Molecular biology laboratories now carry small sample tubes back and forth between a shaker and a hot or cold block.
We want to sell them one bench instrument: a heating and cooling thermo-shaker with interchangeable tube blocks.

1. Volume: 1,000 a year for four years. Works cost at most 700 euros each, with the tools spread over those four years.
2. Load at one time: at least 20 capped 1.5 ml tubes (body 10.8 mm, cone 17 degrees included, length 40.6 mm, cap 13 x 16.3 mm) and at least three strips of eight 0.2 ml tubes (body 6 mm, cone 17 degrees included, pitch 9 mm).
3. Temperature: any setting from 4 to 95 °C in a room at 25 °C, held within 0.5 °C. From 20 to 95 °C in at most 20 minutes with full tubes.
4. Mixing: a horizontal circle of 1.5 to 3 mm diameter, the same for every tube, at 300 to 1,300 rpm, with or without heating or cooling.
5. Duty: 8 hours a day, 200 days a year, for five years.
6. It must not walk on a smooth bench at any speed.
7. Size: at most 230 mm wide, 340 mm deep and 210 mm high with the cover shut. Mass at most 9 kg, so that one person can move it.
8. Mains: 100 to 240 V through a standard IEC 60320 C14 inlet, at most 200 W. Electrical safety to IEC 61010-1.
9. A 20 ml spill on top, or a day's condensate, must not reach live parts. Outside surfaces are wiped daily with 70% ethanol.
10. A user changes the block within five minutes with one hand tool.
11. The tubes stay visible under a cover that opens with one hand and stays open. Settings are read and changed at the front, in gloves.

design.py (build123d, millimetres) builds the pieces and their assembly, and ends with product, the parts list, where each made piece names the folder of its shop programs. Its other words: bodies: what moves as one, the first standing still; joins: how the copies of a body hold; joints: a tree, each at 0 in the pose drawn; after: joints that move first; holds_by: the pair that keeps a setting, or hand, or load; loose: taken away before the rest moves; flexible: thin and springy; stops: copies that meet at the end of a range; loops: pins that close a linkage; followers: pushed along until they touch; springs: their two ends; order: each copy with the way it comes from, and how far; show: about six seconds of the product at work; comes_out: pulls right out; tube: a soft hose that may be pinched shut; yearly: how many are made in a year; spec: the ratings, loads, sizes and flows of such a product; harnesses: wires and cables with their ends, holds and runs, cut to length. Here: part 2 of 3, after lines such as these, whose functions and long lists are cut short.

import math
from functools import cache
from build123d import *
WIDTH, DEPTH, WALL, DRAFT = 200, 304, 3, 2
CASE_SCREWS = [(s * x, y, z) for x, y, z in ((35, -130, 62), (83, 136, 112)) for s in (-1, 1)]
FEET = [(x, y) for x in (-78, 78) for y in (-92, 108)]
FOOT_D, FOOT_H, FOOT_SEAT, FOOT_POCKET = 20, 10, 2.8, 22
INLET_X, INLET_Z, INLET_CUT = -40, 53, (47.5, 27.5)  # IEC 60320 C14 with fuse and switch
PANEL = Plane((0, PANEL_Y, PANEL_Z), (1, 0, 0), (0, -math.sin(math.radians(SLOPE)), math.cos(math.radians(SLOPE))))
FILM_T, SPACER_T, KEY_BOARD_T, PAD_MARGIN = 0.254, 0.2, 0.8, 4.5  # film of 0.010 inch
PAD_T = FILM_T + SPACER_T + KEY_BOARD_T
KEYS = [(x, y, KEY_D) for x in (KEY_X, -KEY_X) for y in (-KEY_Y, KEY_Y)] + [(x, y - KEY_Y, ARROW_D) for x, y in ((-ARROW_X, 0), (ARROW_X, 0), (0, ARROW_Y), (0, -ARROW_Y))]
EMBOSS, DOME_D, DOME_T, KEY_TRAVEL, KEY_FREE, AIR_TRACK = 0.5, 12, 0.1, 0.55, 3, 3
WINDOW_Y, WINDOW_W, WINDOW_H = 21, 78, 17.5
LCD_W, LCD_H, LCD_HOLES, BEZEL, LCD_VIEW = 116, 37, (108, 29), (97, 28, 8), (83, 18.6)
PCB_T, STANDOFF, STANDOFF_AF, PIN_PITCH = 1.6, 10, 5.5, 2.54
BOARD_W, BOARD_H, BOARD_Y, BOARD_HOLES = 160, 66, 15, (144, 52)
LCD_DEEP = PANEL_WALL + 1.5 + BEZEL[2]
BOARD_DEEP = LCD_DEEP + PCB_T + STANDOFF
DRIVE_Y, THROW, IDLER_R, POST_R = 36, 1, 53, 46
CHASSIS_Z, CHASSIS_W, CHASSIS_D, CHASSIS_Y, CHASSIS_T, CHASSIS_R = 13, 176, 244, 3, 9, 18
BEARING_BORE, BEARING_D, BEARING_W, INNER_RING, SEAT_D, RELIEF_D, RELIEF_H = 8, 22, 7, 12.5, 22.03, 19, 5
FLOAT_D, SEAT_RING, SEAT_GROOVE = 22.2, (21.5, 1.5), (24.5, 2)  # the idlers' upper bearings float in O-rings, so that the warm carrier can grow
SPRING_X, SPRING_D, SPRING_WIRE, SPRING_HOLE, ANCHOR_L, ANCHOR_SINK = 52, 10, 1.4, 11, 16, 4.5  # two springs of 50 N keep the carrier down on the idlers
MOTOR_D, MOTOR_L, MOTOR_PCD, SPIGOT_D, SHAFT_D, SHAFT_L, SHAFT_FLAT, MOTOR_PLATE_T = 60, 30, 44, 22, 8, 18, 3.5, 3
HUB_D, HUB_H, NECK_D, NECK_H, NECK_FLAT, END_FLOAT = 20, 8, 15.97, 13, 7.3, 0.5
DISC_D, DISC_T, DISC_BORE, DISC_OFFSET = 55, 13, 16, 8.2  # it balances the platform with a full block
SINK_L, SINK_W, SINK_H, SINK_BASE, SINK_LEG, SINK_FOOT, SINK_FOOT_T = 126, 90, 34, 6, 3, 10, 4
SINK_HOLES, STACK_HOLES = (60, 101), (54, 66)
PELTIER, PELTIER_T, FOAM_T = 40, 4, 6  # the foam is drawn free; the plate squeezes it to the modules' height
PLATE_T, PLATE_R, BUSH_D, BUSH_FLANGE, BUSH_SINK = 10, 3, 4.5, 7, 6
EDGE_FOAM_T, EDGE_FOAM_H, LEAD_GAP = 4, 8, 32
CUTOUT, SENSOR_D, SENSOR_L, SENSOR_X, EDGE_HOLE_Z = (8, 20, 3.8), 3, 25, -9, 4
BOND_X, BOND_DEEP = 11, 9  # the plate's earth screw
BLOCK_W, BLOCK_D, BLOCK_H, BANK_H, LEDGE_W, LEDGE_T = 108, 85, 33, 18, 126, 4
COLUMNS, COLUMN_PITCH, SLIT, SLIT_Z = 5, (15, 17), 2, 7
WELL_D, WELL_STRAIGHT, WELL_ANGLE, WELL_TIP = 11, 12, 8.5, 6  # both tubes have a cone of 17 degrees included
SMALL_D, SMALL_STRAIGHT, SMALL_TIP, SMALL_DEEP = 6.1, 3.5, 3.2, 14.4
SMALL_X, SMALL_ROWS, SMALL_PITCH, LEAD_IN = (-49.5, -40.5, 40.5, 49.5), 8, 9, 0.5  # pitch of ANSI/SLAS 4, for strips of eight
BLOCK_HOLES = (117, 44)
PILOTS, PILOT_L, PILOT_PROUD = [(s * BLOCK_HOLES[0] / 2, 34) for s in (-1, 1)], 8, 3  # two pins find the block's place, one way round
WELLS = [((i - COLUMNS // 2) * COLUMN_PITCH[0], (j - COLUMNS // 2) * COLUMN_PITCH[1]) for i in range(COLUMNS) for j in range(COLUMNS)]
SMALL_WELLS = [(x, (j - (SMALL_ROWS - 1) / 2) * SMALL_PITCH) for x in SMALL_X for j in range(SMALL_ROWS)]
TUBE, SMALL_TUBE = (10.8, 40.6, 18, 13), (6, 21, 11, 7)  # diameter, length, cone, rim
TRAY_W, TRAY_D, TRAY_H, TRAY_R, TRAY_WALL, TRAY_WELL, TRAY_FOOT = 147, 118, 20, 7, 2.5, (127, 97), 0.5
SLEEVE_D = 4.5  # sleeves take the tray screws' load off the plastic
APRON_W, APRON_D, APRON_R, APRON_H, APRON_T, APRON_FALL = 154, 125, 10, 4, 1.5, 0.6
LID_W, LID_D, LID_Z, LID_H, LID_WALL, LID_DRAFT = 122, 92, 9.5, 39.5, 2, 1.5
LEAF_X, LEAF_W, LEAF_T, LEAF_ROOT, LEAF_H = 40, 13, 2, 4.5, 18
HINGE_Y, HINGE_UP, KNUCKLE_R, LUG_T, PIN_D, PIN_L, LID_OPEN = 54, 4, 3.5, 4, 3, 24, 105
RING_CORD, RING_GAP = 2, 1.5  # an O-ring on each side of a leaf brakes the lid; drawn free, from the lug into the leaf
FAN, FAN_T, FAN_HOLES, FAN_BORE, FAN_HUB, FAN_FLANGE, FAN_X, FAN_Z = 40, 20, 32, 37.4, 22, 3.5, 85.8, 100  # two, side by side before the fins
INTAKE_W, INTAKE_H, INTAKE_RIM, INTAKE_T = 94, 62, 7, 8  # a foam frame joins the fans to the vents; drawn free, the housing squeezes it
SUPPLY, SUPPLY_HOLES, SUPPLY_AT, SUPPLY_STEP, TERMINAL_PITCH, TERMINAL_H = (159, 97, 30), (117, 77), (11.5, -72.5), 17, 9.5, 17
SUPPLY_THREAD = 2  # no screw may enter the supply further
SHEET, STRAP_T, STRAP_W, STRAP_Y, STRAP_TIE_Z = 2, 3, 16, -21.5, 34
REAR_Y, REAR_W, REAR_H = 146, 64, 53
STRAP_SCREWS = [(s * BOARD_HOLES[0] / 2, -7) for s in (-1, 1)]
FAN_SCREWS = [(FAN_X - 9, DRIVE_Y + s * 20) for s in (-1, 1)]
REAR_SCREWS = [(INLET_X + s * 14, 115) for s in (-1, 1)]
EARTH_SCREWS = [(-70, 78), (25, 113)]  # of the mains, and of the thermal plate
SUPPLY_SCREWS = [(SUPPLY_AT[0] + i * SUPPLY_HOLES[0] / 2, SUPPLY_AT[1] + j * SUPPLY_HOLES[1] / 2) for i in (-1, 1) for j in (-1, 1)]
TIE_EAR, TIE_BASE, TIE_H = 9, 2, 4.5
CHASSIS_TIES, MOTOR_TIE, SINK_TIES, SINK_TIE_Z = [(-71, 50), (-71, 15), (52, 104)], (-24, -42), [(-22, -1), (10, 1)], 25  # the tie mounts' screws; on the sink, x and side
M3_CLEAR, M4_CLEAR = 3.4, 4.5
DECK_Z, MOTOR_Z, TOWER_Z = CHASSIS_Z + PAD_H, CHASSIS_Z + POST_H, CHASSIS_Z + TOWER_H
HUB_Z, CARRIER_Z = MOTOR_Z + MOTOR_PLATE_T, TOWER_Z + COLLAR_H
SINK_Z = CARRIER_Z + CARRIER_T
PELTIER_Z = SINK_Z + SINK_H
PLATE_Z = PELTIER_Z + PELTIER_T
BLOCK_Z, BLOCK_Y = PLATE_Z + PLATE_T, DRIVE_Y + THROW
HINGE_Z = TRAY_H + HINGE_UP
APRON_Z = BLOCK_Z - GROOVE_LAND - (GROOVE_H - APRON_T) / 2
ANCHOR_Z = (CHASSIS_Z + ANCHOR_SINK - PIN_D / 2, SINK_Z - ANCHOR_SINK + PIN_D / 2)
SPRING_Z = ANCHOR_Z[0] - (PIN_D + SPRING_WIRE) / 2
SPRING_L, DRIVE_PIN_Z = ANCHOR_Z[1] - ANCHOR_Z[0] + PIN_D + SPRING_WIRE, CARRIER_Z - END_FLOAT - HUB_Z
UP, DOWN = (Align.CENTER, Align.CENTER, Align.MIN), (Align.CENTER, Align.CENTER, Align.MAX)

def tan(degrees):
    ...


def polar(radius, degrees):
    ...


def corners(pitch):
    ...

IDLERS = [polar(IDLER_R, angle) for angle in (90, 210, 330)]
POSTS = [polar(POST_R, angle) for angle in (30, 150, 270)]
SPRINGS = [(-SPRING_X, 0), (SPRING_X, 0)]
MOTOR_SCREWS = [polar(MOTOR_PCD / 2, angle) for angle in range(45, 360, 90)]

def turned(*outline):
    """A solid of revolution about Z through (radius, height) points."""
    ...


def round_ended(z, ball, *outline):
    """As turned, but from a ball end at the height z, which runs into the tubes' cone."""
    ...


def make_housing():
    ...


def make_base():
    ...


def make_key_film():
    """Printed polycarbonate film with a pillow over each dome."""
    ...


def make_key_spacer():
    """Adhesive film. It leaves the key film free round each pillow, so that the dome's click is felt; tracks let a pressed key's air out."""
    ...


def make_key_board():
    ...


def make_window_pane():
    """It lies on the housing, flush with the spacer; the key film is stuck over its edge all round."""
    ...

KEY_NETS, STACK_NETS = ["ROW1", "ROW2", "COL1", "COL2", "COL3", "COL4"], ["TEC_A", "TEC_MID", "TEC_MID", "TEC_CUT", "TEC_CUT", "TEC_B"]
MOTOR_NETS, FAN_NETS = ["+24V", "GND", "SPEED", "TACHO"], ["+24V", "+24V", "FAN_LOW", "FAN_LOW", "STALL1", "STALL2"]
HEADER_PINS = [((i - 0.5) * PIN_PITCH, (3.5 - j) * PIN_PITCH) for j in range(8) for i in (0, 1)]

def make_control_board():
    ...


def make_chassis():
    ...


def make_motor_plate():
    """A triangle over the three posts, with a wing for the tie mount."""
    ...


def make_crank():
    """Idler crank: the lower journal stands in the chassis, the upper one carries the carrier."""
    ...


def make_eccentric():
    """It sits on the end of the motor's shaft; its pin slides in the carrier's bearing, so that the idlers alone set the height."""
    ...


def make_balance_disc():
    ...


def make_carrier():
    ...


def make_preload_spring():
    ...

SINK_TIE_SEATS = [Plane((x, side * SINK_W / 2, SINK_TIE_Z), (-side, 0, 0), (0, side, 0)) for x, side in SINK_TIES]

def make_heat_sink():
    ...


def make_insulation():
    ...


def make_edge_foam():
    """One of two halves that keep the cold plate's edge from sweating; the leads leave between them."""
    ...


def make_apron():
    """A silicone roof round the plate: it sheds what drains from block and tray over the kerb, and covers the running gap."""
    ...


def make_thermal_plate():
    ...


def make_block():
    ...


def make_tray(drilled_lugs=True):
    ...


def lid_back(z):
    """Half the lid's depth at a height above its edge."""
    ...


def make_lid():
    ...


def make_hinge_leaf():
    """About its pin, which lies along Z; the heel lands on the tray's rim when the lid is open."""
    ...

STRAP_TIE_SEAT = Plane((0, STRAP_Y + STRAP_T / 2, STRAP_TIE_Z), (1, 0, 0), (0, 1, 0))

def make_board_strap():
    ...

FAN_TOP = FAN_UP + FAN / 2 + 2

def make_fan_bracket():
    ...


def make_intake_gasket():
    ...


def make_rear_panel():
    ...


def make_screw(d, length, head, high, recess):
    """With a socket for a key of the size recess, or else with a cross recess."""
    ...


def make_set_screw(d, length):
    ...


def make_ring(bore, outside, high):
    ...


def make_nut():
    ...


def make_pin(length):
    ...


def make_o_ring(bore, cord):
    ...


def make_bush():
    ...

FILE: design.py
def make_standoff():
    with BuildPart() as standoff:
        Cylinder(0.59 * STANDOFF_AF, STANDOFF, align=UP)
        chamfer(standoff.edges().filter_by(GeomType.CIRCLE), 0.08 * STANDOFF_AF)
        with BuildSketch():
            RegularPolygon(STANDOFF_AF / 2, 6, major_radius=False, rotation=30)
            Circle(1.5, mode=Mode.SUBTRACT)
        extrude(amount=STANDOFF, mode=Mode.INTERSECT)
    return standoff.part


def make_foot_washer():
    return turned((2.15, -FOOT_SEAT), (5.3, -FOOT_SEAT), (5.3, 1 - FOOT_SEAT), (2.15, 1 - FOOT_SEAT))


def make_foot():
    with BuildPart() as foot:
        Cone(FOOT_D / 2 - 1.5, FOOT_D / 2, FOOT_H, align=DOWN)
        fillet(foot.edges().group_by(Axis.Z)[0], 1.1)
        add(turned((0, 0), (0, -FOOT_H), (4.5, -FOOT_H), (4.5, -FOOT_SEAT), (2.15, -FOOT_SEAT), (2.15, 0)), mode=Mode.SUBTRACT)
        add(make_foot_washer(), mode=Mode.SUBTRACT)
    return foot.part


def make_tie_mount():
    with BuildPart() as mount:
        with Locations((0, -TIE_EAR / 2)):
            Box(9, TIE_EAR + 8, TIE_BASE, align=UP)
        Hole(M3_CLEAR / 2)
        with Locations((0, -TIE_EAR, TIE_BASE)):
            Box(6, 6, TIE_H - TIE_BASE, align=UP)
            Box(3.2, 6, 1.4, align=UP, mode=Mode.SUBTRACT)
    return mount.part


def make_motor():
    with BuildPart() as motor:
        Cylinder(MOTOR_D / 2, MOTOR_L, align=DOWN)
        fillet(motor.edges().group_by(Axis.Z)[0], 4)
        Cylinder(SPIGOT_D / 2, 2, align=UP)
        with Locations(MOTOR_SCREWS):
            Cylinder(2, 7, align=DOWN, mode=Mode.SUBTRACT)
        Cylinder(SHAFT_D / 2 + 0.05, MOTOR_L, mode=Mode.SUBTRACT)
    return motor.part


def make_motor_shaft():
    with BuildPart() as shaft:
        Cylinder(SHAFT_D / 2, SHAFT_L, align=UP)
        chamfer(shaft.edges().group_by(Axis.Z)[-1], 0.6)
        Cylinder(SHAFT_D / 2, MOTOR_L / 2 - 0.1, align=DOWN)
        with Locations((0, SHAFT_FLAT, 4)):
            Box(SHAFT_D, 1, SHAFT_L, align=(Align.CENTER, Align.MIN, Align.MIN), mode=Mode.SUBTRACT)
    return shaft.part


LEAD_X, LEAD_D = PELTIER / 2 - 3, 1.6


def make_peltier():
    """With the first length of its two leads, which lie under the foam."""
    with BuildPart() as module:
        Box(PELTIER, PELTIER, PELTIER_T, align=UP)
        with Locations([Location((x, 0, LEAD_D / 2 + 0.1), (90, 0, 0)) for x in (-LEAD_X, LEAD_X)]):
            Cylinder(LEAD_D / 2, SINK_W / 2, align=UP)
    return module.part


def make_cut_out():
    with BuildPart() as switch:
        Box(*CUTOUT, align=(Align.CENTER, Align.MIN, Align.MIN))
    return switch.part


def make_sensor():
    return turned((0, 0), (0, -SENSOR_L), (SENSOR_D / 2, -SENSOR_L), (SENSOR_D / 2, 0))


def make_fan_frame():
    """Air flows toward -Z."""
    with BuildPart() as frame:
        with BuildSketch(Plane.XY, Plane.XY.offset(FAN_T - FAN_FLANGE)):
            RectangleRounded(FAN, FAN, 3)
            with GridLocations(FAN_HOLES, FAN_HOLES, 2, 2):
                Circle(1.75, mode=Mode.SUBTRACT)
        extrude(amount=FAN_FLANGE)
        Cylinder(FAN_BORE / 2 + 1, FAN_T, align=UP)
        Hole(FAN_BORE / 2)
        with BuildSketch():
            Circle(FAN_HUB / 2)
            Rectangle(FAN - 2, 2)
            Rectangle(2, FAN - 2)
        extrude(amount=2.5)
    return frame.part


def make_fan_rotor():
    low, high = 2.7, FAN_T - 0.5
    with BuildPart() as rotor:
        with Locations((0, 0, (low + high) / 2)):
            with PolarLocations((FAN_BORE + FAN_HUB) / 4, 7):
                Box(FAN_BORE / 3, 13, 1, rotation=(50, 0, 0))
            Cylinder(FAN_HUB / 2, high - low)
            Cylinder(FAN_BORE / 2 - 0.7, high - low, mode=Mode.INTERSECT)
    return rotor.part


TERMINAL_X = -(SUPPLY[0] - SUPPLY_STEP) / 2
TERMINAL_Y = [SUPPLY[1] / 2 - 3 - (k + 0.5) * TERMINAL_PITCH for k in range(7)]  # L, N, earth, minus twice, plus twice


def make_supply():
    length, width, high = SUPPLY
    with BuildPart() as supply:
        Box(length, width, 1.5, align=UP)
        with Locations((SUPPLY_STEP / 2, 0)):
            Box(length - SUPPLY_STEP, width, high, align=UP)
            with Locations((0, 0, high)):
                with GridLocations(10, 0, 13, 1):
                    Box(4, width - 20, 2, mode=Mode.SUBTRACT)
        with Locations((TERMINAL_X + 1, TERMINAL_Y[3])):
            Box(SUPPLY_STEP - 2, 7 * TERMINAL_PITCH + 1.5, TERMINAL_H, align=UP)
            with GridLocations(0, TERMINAL_PITCH, 1, 8):
                Box(SUPPLY_STEP - 2, 1.5, high - 5, align=UP)
        with Locations([(TERMINAL_X, y, TERMINAL_H) for y in TERMINAL_Y]):
            Cylinder(3.3, 2.5, align=UP)
        with GridLocations(*SUPPLY_HOLES, 2, 2):
            Cylinder(1.5, SUPPLY_THREAD, align=UP, mode=Mode.SUBTRACT)
    return supply.part


INLET_BEHIND, INLET_TAB, C14_Y, ROCKER_Y, ROCKER_TILT = 24, 8, -13.5, 14, 9
INLET_PINS = [(7, C14_Y - 2), (-7, C14_Y - 2), (0, C14_Y + 2)]  # C14: L, N, earth

# The inlet's switch: in each pole a sprung plunger slides over a see-saw blade and tips it onto its contact
POLES = [ROCKER_Y + s * 3.5 for s in (-1, 1)]  # live, neutral
SWITCH_TABS = [(x, y) for x in (4, -4) for y in POLES]  # both poles in, then both out
ROCKER_Z, ROCKER_W, ROCKER_HEEL, TRUNNION_D, TRUNNION_L = 2, 12.6, (8.2, 3), 1.2, 15
CHAMBER_L, CHAMBER_W, CHAMBER_Z = 19.2, 6, -18
STEM_D, STEM_L, STEM_BORE, PLUNGER_D = 4.8, 12.5, 3.1, 3
TOGGLE_D, TOGGLE_WIRE, TOGGLE_L, TOGGLE_FREE, TOGGLE_RATE = 2.8, 0.35, 7, 9, 1.26
BLADE_L, BLADE_W, BLADE_T, BLADE_TILT, CRADLE_Z, CRADLE_EAR, CONTACT_X, CONTACT_D = 17, 4.8, 0.6, 12, -14, 0.8, 7.5, 2.4
BALL_RISE = (ROCKER_Z - CRADLE_Z) * math.cos(math.radians(BLADE_TILT)) - BLADE_T - PLUNGER_D / 2
PLUNGER_TIP = BALL_RISE / math.cos(math.radians(ROCKER_TILT + BLADE_TILT)) + PLUNGER_D / 2  # from the rocker's pivot


def pole_terminals():
    """The cradle on the supply's tab, the contact on the load's tab and a rest opposite; one solid with the inlet, like its pins."""
    high = CRADLE_Z - CHAMBER_Z
    crown = high - CONTACT_X * tan(BLADE_TILT) - CONTACT_D / 2 / math.cos(math.radians(BLADE_TILT))
    with BuildPart() as terminals:
        with BuildSketch(Plane.XZ):
            Polygon((-1, 0), (1, 0), (0, high), align=None)
        extrude(amount=BLADE_W / 2, both=True)
        with GridLocations(0, BLADE_W - CRADLE_EAR, 1, 2):
            Box(CRADLE_EAR, CRADLE_EAR, high + 2 * BLADE_T, align=UP)
        with GridLocations(2 * CONTACT_X, 0, 2, 1):
            Cylinder(CONTACT_D / 2, crown, align=UP)
            with Locations((0, 0, crown)):
                Sphere(CONTACT_D / 2, arc_size1=0, align=UP)
    return terminals.part


def make_inlet():
    high, wide = INLET_CUT
    with BuildPart() as inlet:
        with BuildSketch():
            RectangleRounded(wide + 3.5, high + 4, 2)
        extrude(amount=3)
        with BuildSketch():
            RectangleRounded(wide - 0.4, high - 0.4, 2.3)
        extrude(amount=-INLET_BEHIND)
        with BuildSketch(Plane.XY.offset(3)):
            with Locations((0, C14_Y)):
                Polygon((-12.3, -8.3), (12.3, -8.3), (12.3, 3.3), (7.3, 8.3), (-7.3, 8.3), (-12.3, 3.3), align=None)
        extrude(amount=-16.5, mode=Mode.SUBTRACT)
        with Locations([(x, y, -14) for x, y in INLET_PINS]):
            Box(2, 4, 15.5, align=UP)
        with Locations([(x, y, -INLET_BEHIND) for x, y in INLET_PINS + SWITCH_TABS]):
            Box(0.8, 4.8, INLET_TAB, align=DOWN)
        with Locations((0, ROCKER_Y, ROCKER_Z - Vector(ROCKER_HEEL).rotate(Axis.Z, ROCKER_TILT).Y)):  # the wall between the poles stops the rocker's heels
            Box(CHAMBER_L, ROCKER_W + 0.4, INLET_BEHIND, align=UP, mode=Mode.SUBTRACT)
        with Locations((0, ROCKER_Y, ROCKER_Z)):
            Cylinder(TRUNNION_D / 2 + 0.03, TRUNNION_L + 0.4, rotation=(90, 0, 0), mode=Mode.SUBTRACT)
        with Locations([(0, y, CHAMBER_Z) for y in POLES]):
            Box(CHAMBER_L, CHAMBER_W, INLET_BEHIND, align=UP, mode=Mode.SUBTRACT)
            add(pole_terminals())
        with BuildSketch(Plane.XZ):  # barbs
            Polygon((wide / 2 - 0.5, -SHEET - 0.1), (wide / 2 - 0.5, -SHEET - 7), (wide / 2 + 1, -SHEET - 0.1), align=None)
            mirror(about=Plane.YZ)
        extrude(amount=4, both=True)
        with BuildSketch(Plane.XY.offset(3)):  # the fuse drawer's seam and notch
            with Locations((0, 0.3)):
                Rectangle(24, 8)
                Rectangle(23, 7, mode=Mode.SUBTRACT)
            with Locations((0, -2.7)):
                Rectangle(7, 2)
        extrude(amount=-1.5, mode=Mode.SUBTRACT)
    return inlet.part


def make_rocker():
    heel, under = ROCKER_HEEL
    with BuildPart() as rocker:
        with BuildSketch(Plane.XZ):
            Polygon((-8.8, 3.2), (0, 1.8), (8.8, 3.2), (heel, -under), (-heel, -under), align=None)
        extrude(amount=ROCKER_W / 2, both=True)
        Cylinder(TRUNNION_D / 2, TRUNNION_L, rotation=(90, 0, 0))
        with Locations([(0, y - ROCKER_Y) for y in POLES]):
            Cylinder(STEM_D / 2, STEM_L, align=DOWN)
            Cylinder(STEM_BORE / 2, STEM_L, align=DOWN, mode=Mode.SUBTRACT)
    return rocker.part


def make_switch_plunger():
    """Its ball end runs in grease."""
    shank = PLUNGER_TIP - TOGGLE_L - PLUNGER_D / 2
    with BuildPart() as plunger:
        Cylinder(PLUNGER_D / 2, shank, align=DOWN)
        with Locations((0, 0, -shank)):
            Sphere(PLUNGER_D / 2)
    return plunger.part


def make_contact_blade():
    """Two notches keep it between the cradle's ears."""
    with BuildPart() as blade:
        with BuildSketch():
            Rectangle(BLADE_L, BLADE_W)
            with GridLocations(0, BLADE_W, 1, 2):
                Rectangle(CRADLE_EAR + 0.3, 2 * CRADLE_EAR + 0.2, mode=Mode.SUBTRACT)
        extrude(amount=BLADE_T)
    return blade.part


def make_display_board():
    with BuildPart() as board:
        Box(LCD_W, LCD_H, PCB_T, align=DOWN)
        with GridLocations(*LCD_HOLES, 2, 2):
            Hole(1.75)
        with Locations([(x - LCD_HOLES[0] / 2, y) for x, y in HEADER_PINS]):
            Hole(0.5)
    return board.part


def make_display_bezel():
    with BuildPart() as bezel:
        Box(*BEZEL, align=UP)
        Box(BEZEL[0] - 1, BEZEL[1] - 1, BEZEL[2] - 0.5, align=UP, mode=Mode.SUBTRACT)
        Box(*LCD_VIEW, BEZEL[2], align=UP, mode=Mode.SUBTRACT)
    return bezel.part


def make_display_screen():
    with BuildPart() as screen:
        Box(BEZEL[0] - 1, BEZEL[1] - 1, BEZEL[2] - 0.5, align=UP)
    return screen.part


def make_display_header():
    with BuildPart() as header:
        Box(2 * PIN_PITCH, 8 * PIN_PITCH, 2.5, align=DOWN)
        with Locations([(x, y, -STANDOFF / 2) for x, y in HEADER_PINS]):
            Box(0.64, 0.64, STANDOFF + 2 * PCB_T + 2)
    return header.part


def make_dome_rim():
    return turned((DOME_D / 2, 0), (DOME_D / 2, DOME_T), (2.02, KEY_TRAVEL + DOME_T), (2.02, KEY_TRAVEL), (DOME_D / 2 - 0.3, 0))


def make_dome_crown():
    return turned((0, KEY_TRAVEL), (2, KEY_TRAVEL), (2, KEY_TRAVEL + DOME_T), (0, KEY_TRAVEL + DOME_T))


def make_tube(d, length, cone, rim):
    """A capped tube from its tip up, with the cap's tab to the front and its strap behind."""
    ball, wall = (d / 2 - cone * tan(WELL_ANGLE)) / tan(45 - WELL_ANGLE / 2), d / 15
    with BuildPart() as tube:
        add(round_ended(0, ball, (d / 2, cone), (d / 2, length - 1.2), (rim / 2, length - 1.2), (rim / 2, length), (rim / 2 - 0.4, length), (rim / 2 - 0.4, length + wall), (0, length + wall)))
        add(round_ended(wall, ball - wall, (d / 2 - wall, cone), (d / 2 - wall, length), (0, length)), mode=Mode.SUBTRACT)
        with BuildSketch(Plane.XY.offset(length)):
            SlotOverall(rim * 1.25, rim * 0.4, rotation=90)
        extrude(amount=wall)
    return tube.part


def tube_z(tube, top, d, straight):
    """The height of a tube's tip when its cone is seated."""
    return BLOCK_Z + top - straight - (d - tube[0]) / 2 / tan(WELL_ANGLE) - tube[2] + 0.2


TUBE_Z, SMALL_TUBE_Z = tube_z(TUBE, BLOCK_H, WELL_D, WELL_STRAIGHT), tube_z(SMALL_TUBE, BANK_H, SMALL_D, SMALL_STRAIGHT)
FLIP = Rot(180, 0, 0)
ON_PANEL = PANEL.location
ON_KEYS = [ON_PANEL * Pos(x, y, -FILM_T - SPACER_T) for x, y, d in KEYS]
ON_LCD = ON_PANEL * Pos(0, WINDOW_Y, -LCD_DEEP)
ON_BOARD = ON_PANEL * Pos(0, BOARD_Y, -BOARD_DEEP) * Rot(0, 180, 0)
ON_FANS = [Pos(FAN_X - FAN_T, DRIVE_Y + s * FAN / 2, FAN_Z) * Plane.YZ.location for s in (-1, 1)]
ON_CUTOUTS = [Pos(0, BLOCK_Y - BLOCK_D / 2, PLATE_Z), Pos(0, BLOCK_Y - SINK_W / 2, PELTIER_Z - CUTOUT[2])]
ON_SENSOR = Pos(SENSOR_X, BLOCK_Y - BLOCK_D / 2 - 1.5, PLATE_Z + EDGE_HOLE_Z) * Rot(90, 0, 0)
ON_BOND = Pos(BOND_X, BLOCK_Y + BLOCK_D / 2, PLATE_Z + EDGE_HOLE_Z) * Rot(-90, 0, 0)
ON_SUPPLY = Pos(*SUPPLY_AT, DECK_Z)
ON_INLET = Plane((INLET_X, REAR_Y, INLET_Z), (0, 0, 1), (0, 1, 0)).location
ON_ROCKER = ON_INLET * Pos(0, ROCKER_Y, ROCKER_Z) * Rot(0, -ROCKER_TILT, 0)
ON_STEMS = [ON_ROCKER * Pos(0, y - ROCKER_Y) for y in POLES]
ON_CRADLES = [ON_INLET * Pos(0, y, CRADLE_Z) * Rot(0, BLADE_TILT, 0) for y in POLES]
TIE_MOUNTS = [*[Pos(0, BLOCK_Y, SINK_Z) * seat.location for seat in SINK_TIE_SEATS], Pos(0, DRIVE_Y, HUB_Z) * Pos(*MOTOR_TIE) * Rot(0, 0, 45),
              *[Pos(x, y, CHASSIS_Z + CHASSIS_T) * Rot(0, 0, turn) for (x, y), turn in zip(CHASSIS_TIES, (-90, -90, 180))], Pos(STRAP_SCREWS[1][0], 0, DECK_Z) * STRAP_TIE_SEAT.location]

if __name__ == "__main__":
    fixed = [Pos(x, y + DRIVE_Y, TOWER_Z - BEARING_W) for x, y in IDLERS]
    moving = [Pos(x, y + BLOCK_Y, CARRIER_Z) for x, y in [*IDLERS, (0, 0)]]
    crank_ends = [p * FLIP for p in fixed] + [p * Pos(0, 0, BEARING_W) for p in moving[:3]] + [moving[3] * Pos(0, 0, BEARING_W + END_FLOAT)]
    stack = [Pos(x, y + BLOCK_Y, BLOCK_Z - BUSH_SINK) for x, y in corners(STACK_HOLES)]
    leaves = [Plane((x, BLOCK_Y + HINGE_Y, BLOCK_Z + HINGE_Z), (0, 1, 0), (1, 0, 0)).location for x in (-LEAF_X, LEAF_X)]
    under_supply = [Pos(x, y, CHASSIS_Z) * FLIP for x, y in SUPPLY_SCREWS]
    fan_corners = [p * Pos(x, y, FAN_T) for p in ON_FANS for x, y in corners((FAN_HOLES, FAN_HOLES))[::3]]
    tray_seats = [Pos(s * BLOCK_HOLES[0] / 2, BLOCK_Y, BLOCK_Z + LEDGE_T + TRAY_WALL) for s in (-1, 1)]
    standoffs = [ON_LCD * Pos(x, y) for x, y in corners(LCD_HOLES)]
    tubes = [Pos(x, y + BLOCK_Y, TUBE_Z) for x, y in WELLS]
    small_tubes = [Pos(x, y + BLOCK_Y, SMALL_TUBE_Z) for x, y in SMALL_WELLS]
    outer, inner = make_ring(INNER_RING + 0.2, BEARING_D, BEARING_W), make_ring(BEARING_BORE, INNER_RING, BEARING_W)
    socket_m4, pan_m4, pan_m3 = make_screw(4, 10, 7, 4, 3), make_screw(4, 8, 8, 3.1, 0), make_screw(3, 6, 5.6, 2.4, 0)
    tube, small_tube = make_tube(*TUBE), make_tube(*SMALL_TUBE)
    assembly = Compound(children=[
        Pos(0, 0, CHASSIS_Z) * make_chassis(),  # Chassis-1
        Pos() * make_base(),  # Base-1
        Pos() * make_housing(),  # Housing-1
        *[Pos(x, y, FOOT_H) * make_foot() for x, y in FEET],  # Foot
        *[Pos(x, y, FOOT_H) * make_foot_washer() for x, y in FEET],  # Foot washer
        *[Pos(x, y, FOOT_H - FOOT_SEAT) * FLIP * make_screw(4, 12, 8, 3.1, 0) for x, y in FEET],  # Foot screw
        *[Pos(x, y, z - WALL) * FLIP * make_screw(4.2, 13, 8, 3.4, 0) for x, y, z in CASE_SCREWS],  # Case screw
        *[p * outer for p in fixed + moving],  # Bearing outer ring
        *[p * inner for p in fixed + moving],  # Bearing inner ring
        *[Pos(x, y + DRIVE_Y, TOWER_Z) * make_crank() for x, y in IDLERS],  # Crank
        *[p * make_ring(4.3, 12, 1) for p in crank_ends],  # Crank washer
        *[p * Pos(0, 0, 1) * make_screw(4, 6, 7.6, 2.2, 2.5) for p in crank_ends],  # Crank screw
        Pos(0, DRIVE_Y, MOTOR_Z) * make_motor(),  # Motor-1
        Pos(0, DRIVE_Y, MOTOR_Z) * make_motor_shaft(),  # Motor shaft-1
        Pos(0, DRIVE_Y, MOTOR_Z) * make_motor_plate(),  # Motor plate-1
        *[Pos(x, y + DRIVE_Y, HUB_Z) * pan_m4 for x, y in MOTOR_SCREWS],  # Motor screw
        *[Pos(x, y + DRIVE_Y, HUB_Z) * socket_m4 for x, y in POSTS],  # Post screw
        Pos(0, DRIVE_Y, HUB_Z) * make_eccentric(),  # Eccentric-1
        Pos(0, DRIVE_Y + SHAFT_FLAT + 6, HUB_Z + HUB_H / 2) * Rot(-90, 0, 0) * make_set_screw(4, 6),  # Shaft set screw-1
        Pos(0, DRIVE_Y, HUB_Z + HUB_H) * make_balance_disc(),  # Balance disc-1
        Pos(0, DRIVE_Y + NECK_FLAT + 12, HUB_Z + HUB_H + DISC_T / 2) * Rot(-90, 0, 0) * make_set_screw(5, 12),  # Disc set screw-1
        Pos(0, BLOCK_Y, CARRIER_Z) * make_carrier(),  # Carrier-1
        *[p * Pos(0, 0, BEARING_W / 2) * make_o_ring(*SEAT_RING) for p in moving[:3]],  # Seat ring
        *[Pos(x, y + DRIVE_Y, SPRING_Z) * Rot(-math.degrees(THROW / SPRING_L), 0, 0) * make_preload_spring() for x, y in SPRINGS],  # Preload spring
        *[Pos(x, y + v + ANCHOR_L / 2, z) * Rot(90, 0, 0) * make_pin(ANCHOR_L) for v, z in zip((DRIVE_Y, BLOCK_Y), ANCHOR_Z) for x, y in SPRINGS],  # Anchor pin
        Pos(0, BLOCK_Y, SINK_Z) * make_heat_sink(),  # Heat sink-1
        *[Pos(x, y + BLOCK_Y, SINK_Z + SINK_FOOT_T) * make_screw(4, 12, 7, 4, 3) for x, y in corners(SINK_HOLES)],  # Sink screw
        *[Pos(s * STACK_HOLES[0] / 2, BLOCK_Y, PELTIER_Z) * make_peltier() for s in (-1, 1)],  # Peltier module
        Pos(0, BLOCK_Y, PELTIER_Z) * make_insulation(),  # Insulation-1
        Pos(0, BLOCK_Y, PLATE_Z) * make_thermal_plate(),  # Thermal plate-1
        *[Pos(0, BLOCK_Y, APRON_Z - APRON_T - APRON_FALL / 2 - EDGE_FOAM_H) * Rot(0, 0, turn) * make_edge_foam() for turn in (0, 180)],  # Edge foam
        Pos(0, BLOCK_Y, APRON_Z) * make_apron(),  # Apron-1
        *[Pos(x, y + BLOCK_Y, BLOCK_Z + PILOT_PROUD - PILOT_L) * make_pin(PILOT_L) for x, y in PILOTS],  # Pilot pin
        ON_CUTOUTS[0] * make_cut_out(),  # Thermal cut-out-1
        ON_CUTOUTS[1] * make_cut_out(),  # Sink cut-out-1
        ON_SENSOR * make_sensor(),  # Temperature sensor-1
        *[p * make_bush() for p in stack],  # Insulating bush
        *[p * make_ring(3.2, 7, 0.5) for p in [*[p * Pos(0, 0, 1) for p in stack], *tray_seats]],  # Plain washer
        *[p * Pos(0, 0, 1.5) * make_ring(3.2, 7, 0.6) for p in stack],  # Conical washer
        *[p * Pos(0, 0, 2.1) * make_screw(3, 16, 5.5, 3, 2.5) for p in stack],  # Stack screw
        Pos(0, BLOCK_Y, BLOCK_Z) * make_block(),  # Block-1
        *[Pos(x, y + BLOCK_Y, BLOCK_Z + LEDGE_T) * socket_m4 for x, y in corners(BLOCK_HOLES)],  # Block screw
        Pos(0, BLOCK_Y, BLOCK_Z) * make_tray(),  # Tray-1
        *[p * Pos(0, 0, -TRAY_WALL) * make_ring(3.2, SLEEVE_D, TRAY_WALL) for p in tray_seats],  # Tray sleeve
        *[p * Pos(0, 0, 0.5) * make_screw(3, 6, 5.7, 1.65, 2) for p in tray_seats],  # Tray screw
        Pos(0, BLOCK_Y, BLOCK_Z + LID_Z) * make_lid(),  # Lid-1
        *[p * make_hinge_leaf() for p in leaves],  # Hinge leaf
        *[p * Pos(0, 0, -PIN_L / 2) * make_pin(PIN_L) for p in leaves],  # Hinge pin
        *[p * Pos(0, 0, s * (LEAF_W / 2 + RING_GAP + HINGE_UP * tan(1) - RING_CORD / 2)) * make_o_ring(PIN_D, RING_CORD) for p in leaves for s in (-1, 1)],  # Friction ring
        *[p * tube for k, p in enumerate(tubes) if k // COLUMNS % 2 == 0],  # Blue tube
        *[p * tube for k, p in enumerate(tubes) if k // COLUMNS % 2 == 1],  # Pink tube
        *[p * small_tube for k, p in enumerate(small_tubes) if k // SMALL_ROWS in (0, 3)],  # Pink PCR tube
        *[p * small_tube for k, p in enumerate(small_tubes) if k // SMALL_ROWS in (1, 2)],  # Blue PCR tube
        ON_SUPPLY * make_supply(),  # Power supply-1
        *[p * Pos(0, 0, 0.4) * make_screw(3, 12, 5.6, 2.4, 0) for p in under_supply],  # Supply screw
        Pos(FAN_X, DRIVE_Y, DECK_Z) * make_fan_bracket(),  # Fan bracket-1
        *[p * make_fan_frame() for p in ON_FANS],  # Fan
        *[p * make_fan_rotor() for p in ON_FANS],  # Fan rotor
        *[p * Pos(0, 0, SHEET) * make_screw(3, 10, 5.7, 1.65, 2) for p in fan_corners],  # Fan screw
        *[p * Pos(0, 0, -FAN_FLANGE) * Rot(0, 0, 15) * FLIP * make_nut() for p in fan_corners],  # Fan nut
        Pos(FAN_X + SHEET, DRIVE_Y, DECK_Z + FAN_TOP - INTAKE_H / 2) * Plane.YZ.location * make_intake_gasket(),  # Intake gasket-1
        Pos(INLET_X, REAR_Y, DECK_Z) * make_rear_panel(),  # Rear panel-1
        ON_INLET * make_inlet(),  # Mains inlet-1
        ON_ROCKER * make_rocker(),  # Rocker-1
        *[p * Pos(0, 0, -TOGGLE_L) * make_ring(TOGGLE_D - 2 * TOGGLE_WIRE, TOGGLE_D, TOGGLE_L) for p in ON_STEMS],  # Switch spring
        *[p * Pos(0, 0, -TOGGLE_L) * make_switch_plunger() for p in ON_STEMS],  # Switch plunger
        *[p * make_contact_blade() for p in ON_CRADLES],  # Contact blade
        *[Pos(x, y, DECK_Z + SHEET) * pan_m4 for x, y in FAN_SCREWS + REAR_SCREWS],  # Bracket screw
        *[Pos(x, y, DECK_Z) * make_ring(4.3, 8, 0.8) for x, y in EARTH_SCREWS],  # Earth lock washer
        *[Pos(x, y, DECK_Z + 0.8) * pan_m4 for x, y in EARTH_SCREWS],  # Earth screw
        *[p * make_ring(3.2, 6, 0.4) for p in [*under_supply, ON_BOND]],  # Small lock washer
        ON_BOND * Pos(0, 0, 0.4) * pan_m3,  # Plate earth screw-1
        *[Pos(x, 0, DECK_Z) * make_board_strap() for x, y in STRAP_SCREWS],  # Board strap
        *[Pos(x, y, DECK_Z + STRAP_T) * socket_m4 for x, y in STRAP_SCREWS],  # Strap screw
        ON_BOARD * make_control_board(),  # Control board-1
        *[ON_BOARD * Pos(x, y) * FLIP * pan_m3 for x, y in corners(BOARD_HOLES)],  # Board screw
        *[p * Pos(0, 0, -PCB_T - STANDOFF) * make_standoff() for p in standoffs],  # Standoff
        *[p * Pos(0, 0, -2 * PCB_T - STANDOFF) * FLIP * pan_m3 for p in standoffs],  # Standoff screw
        *[p * pan_m3 for p in standoffs],  # Display screw
        ON_LCD * make_display_board(),  # Display board-1
        ON_LCD * make_display_bezel(),  # Display bezel-1
        ON_LCD * make_display_screen(),  # Display screen-1
        ON_LCD * Pos(-LCD_HOLES[0] / 2, 0, -PCB_T) * make_display_header(),  # Display header-1
        ON_PANEL * Pos(0, 0, -PAD_T) * make_key_board(),  # Key board-1
        ON_PANEL * Pos(0, 0, -FILM_T - SPACER_T) * make_key_spacer(),  # Key spacer-1
        ON_PANEL * Pos(0, WINDOW_Y, -PAD_T) * make_window_pane(),  # Window pane-1
        *[p * make_dome_rim() for p in ON_KEYS],  # Dome rim
        *[p * make_dome_crown() for p in ON_KEYS],  # Dome crown
        ON_PANEL * Pos(0, 0, -FILM_T) * make_key_film(),  # Key film-1
        *[p * make_tie_mount() for p in TIE_MOUNTS],  # Tie mount
        *[p * Pos(0, 0, TIE_BASE) * pan_m3 for p in TIE_MOUNTS],  # Mount screw
    ])


def copies(name, last, first=1):
    return [f"{name}-{k}" for k in range(first, last + 1)]


def made(folder, material, finish):
    return {"folder": folder, "material": material, "finish": finish}


def bought(name, material, finish, grams, **more):
    return {"bought": name, "material": material, "finish": finish, "grams": grams, **more}


def tapped(d, pitch, places, z0, z1):
    return [{"male": False, "d": d, "pitch": pitch, "from": [x, y, z0], "to": [x, y, z1]} for x, y in places]


def put(*names, way=(0, 0, 1), travel=40, **more):
    return {"put": [n for name in names for n in ([name] if isinstance(name, str) else name)], "from": list(way), "travel": travel, **more}


def hinge(name, on, moves, at, axis=(0, 0, 1), **more):
    return {"name": name, "type": "hinge", "on": on, "moves": moves, "at": list(at), "axis": list(axis), **more}


def at(place, x=0, y=0, z=0):
    return list((place * Pos(x, y, z)).position)


MOTOR = "brushless motor 24 V 25 W, 2000 rpm, 60 x 30, shaft 8, with driver and Hall speed output"
FAN_NAME = "axial fan 40 x 40 x 20, 24 V 2 W, 20 m3/h, 190 Pa, with locked-rotor output"
INLET = ("IEC C14 appliance inlet with fuse and two-pole rocker switch, 5 N, 10 A, snap-in, 2 mm; "  # its drawer holds a slow fuse 5 x 20 of 3 A, which is no piece here
         f"compression springs of wire {TOGGLE_WIRE}, free length {TOGGLE_FREE}, {TOGGLE_RATE} N/mm")
FOOT = "rubber foot 20 x 10, screw hole M4, 9 kg"
DOME = "metal snap dome switch 12 mm, 2.5 N, travel 0.55, on adhesive carrier"
DISPLAY = "character LCD module 2002, 20 x 2, 116 x 37, 5 V"
BIG_TUBES = copies("Blue tube", 15) + copies("Pink tube", 10)
PCR_TUBES = copies("Pink PCR tube", 16) + copies("Blue PCR tube", 16)
LOADED = ["Blue tube-6", "Pink PCR tube-1"]
ABOVE, BELOW, FRONT, BEHIND, RIGHT, LEFT = (0, 0, 1), (0, 0, -1), (0, -1, 0), (0, 1, 0), (1, 0, 0), (-1, 0, 0)
OUTWARD, INWARD = list(PANEL.z_dir), list(-PANEL.z_dir)
BLOCK_SCREWS = [(x, y + BLOCK_Y, BLOCK_Z + LEDGE_T) for x, y in corners(BLOCK_HOLES)]
TURNS, TUBE_LIFT = 9 * 360, 90
KEY_NAMES = ["start key", "short mix key", "menu key", "multi-step key", "left key", "right key", "up key", "down key"]
LOCKED = [*[(f"Crank screw-{k}", f"Crank-{(k - 1) % 3 + 1}") for k in range(1, 7)], ("Crank screw-7", "Eccentric-1"), ("Shaft set screw-1", "Eccentric-1"),
          ("Disc set screw-1", "Balance disc-1"),
          *[(screw, other) for name, n, other in (("Motor", 4, "Motor-1"), ("Post", 3, "Chassis-1"), ("Sink", 4, "Carrier-1"), ("Foot", 4, "Chassis-1"), ("Bracket", 4, "Chassis-1"),
                                                  ("Strap", 2, "Chassis-1"), ("Supply", 4, "Power supply-1"), ("Stack", 4, "Heat sink-1"), ("Tray", 2, "Block-1")) for screw in copies(f"{name} screw", n)],
          *zip(copies("Fan screw", 4), copies("Fan nut", 4)), *zip(copies("Mount screw", 7), ["Heat sink-1"] * 2 + ["Motor plate-1"] + ["Chassis-1"] * 3 + ["Board strap-2"]),
          *[(f"{name} screw-{k}", f"Standoff-{k}") for name in ("Standoff", "Display") for k in (1, 2, 3, 4)],
          *[(f"Board screw-{k}", f"Board strap-{2 - (k - 1) // 2}") for k in (1, 2, 3, 4)]]
LEADS = [s * STACK_HOLES[0] / 2 + x for s in (1, -1) for x in (LEAD_X, -LEAD_X)]
MOTOR_LEAD = 300  # the way that the motor's lead leaves it


def end(on, by, place, out, **more):
    return {"on": on, "by": by, "at": list(place), "out": list(out), **more}


def tab(x, y):
    return end("Mains inlet-1", "spade 4.8", at(ON_INLET, x, y, -INLET_BEHIND - 1), FRONT)


def terminal(k):
    return end("Power supply-1", "fork M3.5", at(ON_SUPPLY, TERMINAL_X, TERMINAL_Y[k], TERMINAL_H), LEFT, row=[0, 0, 1])


def socket(ref, **more):
    return {"board": "Control board-1", "ref": ref, **more}


def tie(k, bundle):
    """A cable tie round a bundle of that diameter on a tie mount."""
    return {"tie": f"Tie mount-{k}", "at": at(TIE_MOUNTS[k - 1], 0, -TIE_EAR, TIE_H + 0.1 + bundle / 2), "along": list(TIE_MOUNTS[k - 1].x_axis.direction)}


def cut_out_lead(k, side):
    return end(("Thermal cut-out-1", "Sink cut-out-1")[k], "lead", at(ON_CUTOUTS[k], side * CUTOUT[0] / 4, 0, CUTOUT[2] / 2), FRONT)


def branch(place, along):
    return {"at": list(place), "along": list(along)}


HARNESSES = [
    *[{"name": f"{name} link", "after": "Strap screw-1", "ends": {"inlet": tab(*INLET_PINS[k]), "switch": tab(*SWITCH_TABS[k])}, "runs": [["inlet", 50, [INLET_X - 2, 94, INLET_Z + 7 - 14 * k], "switch"]],
       "wires": [[name, "inlet.1", "switch.1", f"0.75 mm2 {colour}", 1.7]]} for k, (name, colour) in enumerate((("Live", "brown"), ("Neutral", "blue")))],

    {"name": "Mains", "after": "Strap screw-1",
     "ends": {"live": tab(*SWITCH_TABS[2]), "neutral": tab(*SWITCH_TABS[3]), "earth": tab(*INLET_PINS[2]), "stud": end("Earth screw-1", "ring M4", (*EARTH_SCREWS[0], DECK_Z), BEHIND, row=[0, 0, 1]),
              "L": terminal(0), "N": terminal(1), "PE": terminal(2)},
     "holds": {"y1": branch((-42, 82, 46), LEFT), "y2": branch((-80, 66, 30), FRONT), "t4": tie(4, 5), "t5": tie(5, 5), "y3": branch((-87, -18, 38), FRONT)},
     "runs": [["live", 38, "y1"], ["neutral", 36, "y1"], ["y1", 48, "y2"], ["earth", 47, [-62, 104, 46], [-70, 102, 32], "stud"], ["stud", 50, [-77, 97, 30], [-84, 86, 31], "y2"],
              ["y2", 17, "t4", 36, "t5", 38, "y3"], ["y3", 24, "L"], ["y3", 33, "N"], ["y3", 42, "PE"]],
     "wires": [["Switched live", "live.1", "L.1", "0.75 mm2 brown", 1.7], ["Switched neutral", "neutral.1", "N.1", "0.75 mm2 blue", 1.7],
               ["PE", "earth.1", "stud.1", "0.75 mm2 green-yellow"], ["PE", "stud.1", "PE.1", "0.75 mm2 green-yellow"]]},
    {"name": "Plate earth", "after": "Strap screw-1",
     "ends": {"plate": end("Plate earth screw-1", "ring M3", at(ON_BOND), LEFT, row=list(BEHIND)), "stud": end("Earth screw-2", "ring M4", (*EARTH_SCREWS[1], DECK_Z), RIGHT, row=[0, 0, 1])},
     "holds": {"t2": tie(2, 2.2), "t6": tie(6, 2.2)}, "runs": [["plate", 48, [-11, 85, 116], "t2", 135, [40, 104, 100], [72, 111, 62], "t6", 17, "stud"]],
     "wires": [["PE", "plate.1", "stud.1", "0.75 mm2 silicone green-yellow"]]},
    {"name": "24 V", "after": "Strap screw-1", "ends": {"minus": terminal(4), "plus": terminal(5), "board": socket("J1", after="Board screw-1")},
     "holds": {"y": branch((-68, -68, 62), RIGHT)},
     "runs": [["minus", 37, [-82, -69, 52], "y"], ["plus", 41, [-83, -76, 52], "y"], ["y", 115, [-10, -58, 68], [12, -44, 86], "board"]],
     "wires": [["+24V", "plus.1", "board.1", "AWG18 red", 6.2], ["GND", "minus.1", "board.2", "AWG18 black", 6.2]]},
    {"name": "Cut-out link", "after": "@stack",
     "ends": {"plate": cut_out_lead(0, 1), "sink": cut_out_lead(1, 1), "crimp": {"by": "splice", "at": [24, -11.5, 115], "along": [0, 0, -1], "body": "platform"}},
     "runs": [["plate", 32, [14, -12.5, 125], "crimp"], ["crimp", 36, [14, -12.5, 107], "sink"]],
     "wires": [["TEC_LINK", lead, "crimp.1", "AWG20 silicone white", 4.8] for lead in ("plate.1", "sink.1")]},
    {"name": "Thermal stack", "after": "Board screw-1",
     "ends": {**{f"lead{k}": end(f"Peltier module-{2 - (k - 1) // 2}", "lead", (x, BLOCK_Y - SINK_W / 2, PELTIER_Z + LEAD_D / 2 + 0.1), FRONT) for k, x in enumerate(LEADS, 1)},
              "cut1": cut_out_lead(0, -1), "cut2": cut_out_lead(1, -1),
              "ntc": end("Temperature sensor-1", "lead", at(ON_SENSOR), FRONT, row=list(RIGHT), pitch=1.3),
              "power": socket("J2"), "sense": socket("J3")},
     "holds": {"y1": branch((-10, -16, 103), LEFT), "t1": tie(1, 6), "t3": tie(3, 6), "y2": branch((4, -36, 68), (1, -1, 0.6))},
     "runs": [["lead1", 70, [32, -18, 110], "y1"], ["lead2", 38, [8, -18, 112], "y1"], ["lead3", 36, [0, -19, 114], "y1"], ["lead4", 75, [-30, -20, 118], [-4, -21, 116], [2, -19, 108], "y1"],
              ["cut1", 36, [0, -14, 116], "y1"], ["cut2", 28, [0, -16, 111], "y1"], ["ntc", 40, [-6, -12, 119], [0, -12, 110], "y1"],
              ["y1", 12, "t1"], {"via": ["t1", 88, [-48, -28, 82], "t3"], "cover": "braid"}, ["t3", 42, "y2"], ["y2", 55, [27, -40, 82], "power"], ["y2", 50, [6, -44, 86], "sense"]],
     "wires": [*[[STACK_NETS[k], f"lead{k + 1}.1", f"power.{k + 1}", f"AWG20 silicone {'black' if k % 2 else 'red'}", 4.8] for k in range(4)],
               *[[STACK_NETS[4 + k], f"cut{k + 1}.1", f"power.{k + 5}", "AWG20 silicone white", 4.8] for k in (0, 1)],
               *[[net, f"ntc.{k}", f"sense.{k}", "AWG26 silicone yellow"] for k, net in ((1, "TEMP"), (2, "GND"))]]},
    {"name": "Motor", "after": "Board screw-1",
     "ends": {"motor": end("Motor-1", "lead", at(Pos(0, DRIVE_Y, MOTOR_Z - 17), *polar(MOTOR_D / 2, MOTOR_LEAD)), (*polar(1, MOTOR_LEAD), 0), row=[0, 0, 1], pitch=1.5), "board": socket("J4")},
     "runs": [{"via": ["motor", 120, [23, -12, 42], [18, -26, 60], [-6, -36, 80], "board"], "cover": "sleeve"}],
     "wires": [[net, f"motor.{k}", f"board.{k}", f"AWG24 {colour}", amps] for k, (net, colour, amps) in enumerate(zip(MOTOR_NETS, ("red", "black", "blue", "yellow"), (1.1, 1.1, 0, 0)), 1)]},
    {"name": "Fans", "after": "Board screw-1",
     "ends": {**{f"fan{k}": end(f"Fan-{k}", "lead", at(place, 8, -FAN / 2, FAN_FLANGE / 2), BELOW, row=list(BEHIND), pitch=1.4) for k, place in enumerate(ON_FANS, 1)}, "board": socket("J5")},
     "holds": {"y": branch((78, 4, 68), FRONT), "t7": tie(7, 3)},
     "runs": [["fan1", 30, "y"], ["fan2", 70, [72, 45, 68], "y"], ["y", 38, [86, -7, 66], "t7", 140, [50, -22, 70], [10, -30, 78], [-20, -38, 88], "board"]],
     "wires": [[net, f"fan{k % 2 + 1}.{k // 2 + 1}", f"board.{k + 1}", f"AWG26 {('red', 'black', 'yellow')[k // 2]}", 0.09 * (k < 4)] for k, net in enumerate(FAN_NETS)]},
    {"name": "Keys", "after": "Board screw-1", "ends": {"board": socket("J6"), "keys": {"board": "Key board-1", "ref": "J1"}},
     "runs": [{"via": ["board", 230, [-18, -115, 60], [0, -105, 58], [4, -72, 58], [28, -52, 58], [58, -54, 58], [64, -80, 58], [50, -95, 62], "keys"], "cover": "sleeve"}],  # a loop, so that the cover can stand beside the chassis
     "wires": [[net, f"board.{k}", f"keys.{k}", "AWG28 white"] for k, net in enumerate(KEY_NETS, 1)]},
]


def act(name, joint, start, stop, grip, place, by, curve, source="worked"):
    return {"act": name, "joint": joint, "from": start, "to": stop, "grip": grip, "at": list(place), "hold": "Base-1", "by": by, "curve": curve, "source": source}


THUMB = (0, BLOCK_Y - lid_back(LID_H - 8), BLOCK_Z + LID_Z + LID_H - 8)
TUBE_GRIPS = [("tube", LOADED[0], (WELLS[10][0], WELLS[10][1] + BLOCK_Y, TUBE_Z + TUBE[1] - 1), 0.01), ("PCR tube", LOADED[1], (SMALL_WELLS[0][0], SMALL_WELLS[0][1] + BLOCK_Y, SMALL_TUBE_Z + SMALL_TUBE[1] - 1), 0.002)]
BRAKES = [[f"Friction ring-{k}", f"Hinge leaf-{(k + 1) // 2}"] for k in (1, 2, 3, 4)]
TOGGLES = [[f"Switch plunger-{k}", f"Contact blade-{k}"] for k in (1, 2)]
ACTS = [
    act("switch on", "mains switch", 0, 2 * ROCKER_TILT, "Rocker-1", at(ON_INLET, 7, ROCKER_Y, 6), copies("Switch spring", 2) + TOGGLES, [[0, 5.1], [7, 4.4], [9, 1.3], [11, -1.5], [2 * ROCKER_TILT, -2.3]]),
    act("open the lid", "lid", 0, LID_OPEN, "Lid-1", THUMB, BRAKES, [[0, 1.65], [45, 1.5], [75, 1.3], [LID_OPEN, 1.15]]),
    *[act(f"{joint} into hole", joint, TUBE_LIFT, 0, grip, place, [], [[TUBE_LIFT, -weight], [0, -weight]]) for joint, grip, place, weight in TUBE_GRIPS],
    act("close the lid", "lid", LID_OPEN, 0, "Lid-1", THUMB, BRAKES, [[LID_OPEN, 1.5], [75, 1.3], [45, 1.15], [0, 1]]),
    act("key press", "start key", 0, KEY_TRAVEL, "Dome crown-1", at(ON_KEYS[0], z=KEY_TRAVEL + DOME_T), ["bought snap dome"], [[0, 0], [0.25, 2.9], [0.5, 2], [KEY_TRAVEL, 3.5]], "usual for such a dome"),
    *[act(f"{joint} from hole", joint, 0, TUBE_LIFT, grip, place, [], [[0, weight], [TUBE_LIFT, weight]]) for joint, grip, place, weight in TUBE_GRIPS],
    act("undo a block screw with the key", "block screw 1", 0, TURNS, "Block screw-1", at(Pos(*BLOCK_SCREWS[0]), z=4), [["Block screw-1", "Block-1"]], [[0, 800], [30, 20], [TURNS, 10]]),
    act("lift", "block", 0, 40, "Tray-1", (TRAY_W / 2, BLOCK_Y, BLOCK_Z + TRAY_H / 2), [], [[0, 6.5], [40, 6.5]]),
]

product = {
    "name": "Heating and cooling thermo-shaker",
    "yearly": 1000,
    "pieces": {
        "Housing": made("housing", "ABS V0", "#f1efe7 plastic"),
        "Base": made("base", "ABS V0", "#4d565c plastic"),
        "Chassis": made("chassis", "cast iron", "black paint"),
        "Motor plate": made("motor_plate", "mild steel S235", "zinc steel"),
        "Crank": made("crank", "free-cutting steel 11SMnPb30", "blackened steel"),
        "Eccentric": made("eccentric", "free-cutting steel 11SMnPb30", "blackened steel"),
        "Balance disc": made("balance_disc", "free-cutting steel 11SMnPb30", "zinc steel"),
        "Carrier": made("carrier", "aluminium 6061-T6", "aluminium"),
        "Heat sink": made("heat_sink", "aluminium 6063-T6", "aluminium"),
        "Insulation": made("insulation", "foam", "black foam"),  # closed-cell silicone foam, for 100 C
        "Edge foam": made("edge_foam", "foam", "black foam"),
        "Intake gasket": made("intake_gasket", "foam", "dark grey foam"),
        "Apron": made("apron", "silicone", "#f1efe7 plastic"),
        "Preload spring": made("preload_spring", "spring steel", "zinc steel"),
        "Thermal plate": made("thermal_plate", "aluminium 6061-T6", "aluminium"),
        "Block": made("block", "aluminium 6061-T6", "aluminium"),
        "Tray": made("tray", "PC", "#f1efe7 plastic"),
        "Lid": made("lid", "PC", "clear #7f7be0"),
        "Hinge leaf": made("hinge_leaf", "PC", "#77797f plastic"),
        "Fan bracket": made("fan_bracket", "mild steel S235", "zinc steel"),
        "Rear panel": made("rear_panel", "mild steel S235", "zinc steel"),
        "Board strap": made("board_strap", "mild steel S235", "zinc steel"),
        "Control board": made("control_board", "FR4", "green"),
        "Key board": made("key_board", "FR4", "green"),
        "Key spacer": made("key_spacer", "PET", "clear"),
        "Window pane": made("window_pane", "PC", "clear"),
        "Key film": {**made("key_film", "PC", "#1c3fa6 plastic"), "flexible": True},
        "Dome rim": bought(DOME, "stainless spring steel 301", "nickel", 0.08),  # rim and crown are one disc, which snaps through
        "Dome crown": bought(DOME, "stainless spring steel 301", "nickel", 0.01),
        "Foot": bought(FOOT, "rubber", "black rubber", 2.79),
        "Foot washer": bought(FOOT, "zinc steel", "zinc steel", 0.58),
        "Bearing outer ring": {"bought": "BEARING 608"},
        "Bearing inner ring": {"bought": "BEARING 608"},
        "Motor": bought(MOTOR, "aluminium and copper", "aluminium", 350, threads=tapped(4, 0.7, MOTOR_SCREWS, 0, -7)),
        "Motor shaft": bought(MOTOR, "steel", "steel", 13),
        "Peltier module": bought("Peltier module TEC1-12705, 40 x 40, 12 V 60 W, sealed, rated 150 C", "ceramic", "white", 24),  # with paste on both faces
        "Thermal cut-out": bought("bimetal thermal cut-out 120 C, opens when hot, 10 A, 20 x 8 x 3.8", "steel", "steel", 2),
        "Sink cut-out": bought("bimetal thermal cut-out 75 C, opens when hot, 10 A, 20 x 8 x 3.8", "steel", "steel", 2),
        "Temperature sensor": bought("NTC thermistor probe 10 k, 3 x 25, rated 150 C", "stainless steel 304", "stainless steel", 1),
        "Insulating bush": bought("insulating shoulder bush M3, PEEK", "PEEK", "beige plastic", 0.1),
        "Power supply": bought("enclosed power supply 24 V 150 W, 6.5 A, 159 x 97 x 30", "aluminium", "aluminium", 480, threads=tapped(3, 0.5, corners(SUPPLY_HOLES), 0, SUPPLY_THREAD)),
        "Fan": bought(FAN_NAME, "PBT-GF30", "black plastic", 18),
        "Fan rotor": bought(FAN_NAME, "PBT-GF30", "dark grey plastic", 13),
        "Mains inlet": bought(INLET, "PA6", "black plastic", 26),
        "Rocker": bought(INLET, "PC", "red plastic", 1.5),
        "Switch spring": bought(INLET, "spring steel", "steel", 0.06),
        "Switch plunger": bought(INLET, "PA6", "white plastic", 0.07),
        "Contact blade": bought(INLET, "brass C260", "silver", 0.4),
        "Display board": bought(DISPLAY, "glass-filled epoxy board", "green", 14),
        "Display bezel": bought(DISPLAY, "mild steel", "black", 12),
        "Display screen": bought(DISPLAY, "glass", "#6f8f70, lit", 24),
        "Display header": bought("pin header 2 x 8, 2.54 pitch, long pins", "brass", "black plastic", 1.5),
        "Standoff": bought("hexagon standoff M3 x 10, female-female, 5.5 across flats, brass", "brass", "brass", 1.76,
                           threads=[*tapped(3, 0.5, [(0, 0)], 0, STANDOFF / 2), *tapped(3, 0.5, [(0, 0)], STANDOFF, STANDOFF / 2)]),
        "Tie mount": bought("screw-down cable tie mount 17 x 9, M3", "PA6", "white plastic", 0.4),
        "Tray sleeve": bought("compression limiter M3, 4.5 x 2.5, stainless", "stainless steel 304", "stainless steel", 0.15),
        "Conical washer": bought("conical spring washer DIN 6796, M3, stainless", "stainless spring steel 301", "stainless steel", 0.14),
        "Earth lock washer": bought("serrated lock washer DIN 6798 A, M4", "spring steel", "zinc steel", 0.2),
        "Small lock washer": bought("serrated lock washer DIN 6798 A, M3", "spring steel", "zinc steel", 0.06),
        "Crank washer": bought("large washer ISO7093 M4, 12 x 1", "zinc steel", "zinc steel", 0.8),
        **{name: {"bought": size} for name, size in {
            "Foot screw": "ISO7045 M4x12", "Case screw": "TAPPING 4.2x13", "Crank screw": "ISO7380 M4x6", "Motor screw": "ISO7045 M4x8", "Post screw": "ISO4762 M4x10",
            "Shaft set screw": "ISO4026 M4x6", "Disc set screw": "ISO4026 M5x12", "Sink screw": "ISO4762 M4x12",
            "Friction ring": "ORING 3x2", "Supply screw": "ISO7045 M3x12", "Fan screw": "ISO7380 M3x10", "Fan nut": "ISO4032 M3",
            "Seat ring": "ORING 21.5x1.5", "Anchor pin": "ISO2338 3x16", "Mount screw": "ISO7045 M3x6",
            "Bracket screw": "ISO7045 M4x8", "Earth screw": "ISO7045 M4x8", "Strap screw": "ISO4762 M4x10", "Board screw": "ISO7045 M3x6",
            "Standoff screw": "ISO7045 M3x6", "Display screw": "ISO7045 M3x6"}.items()},
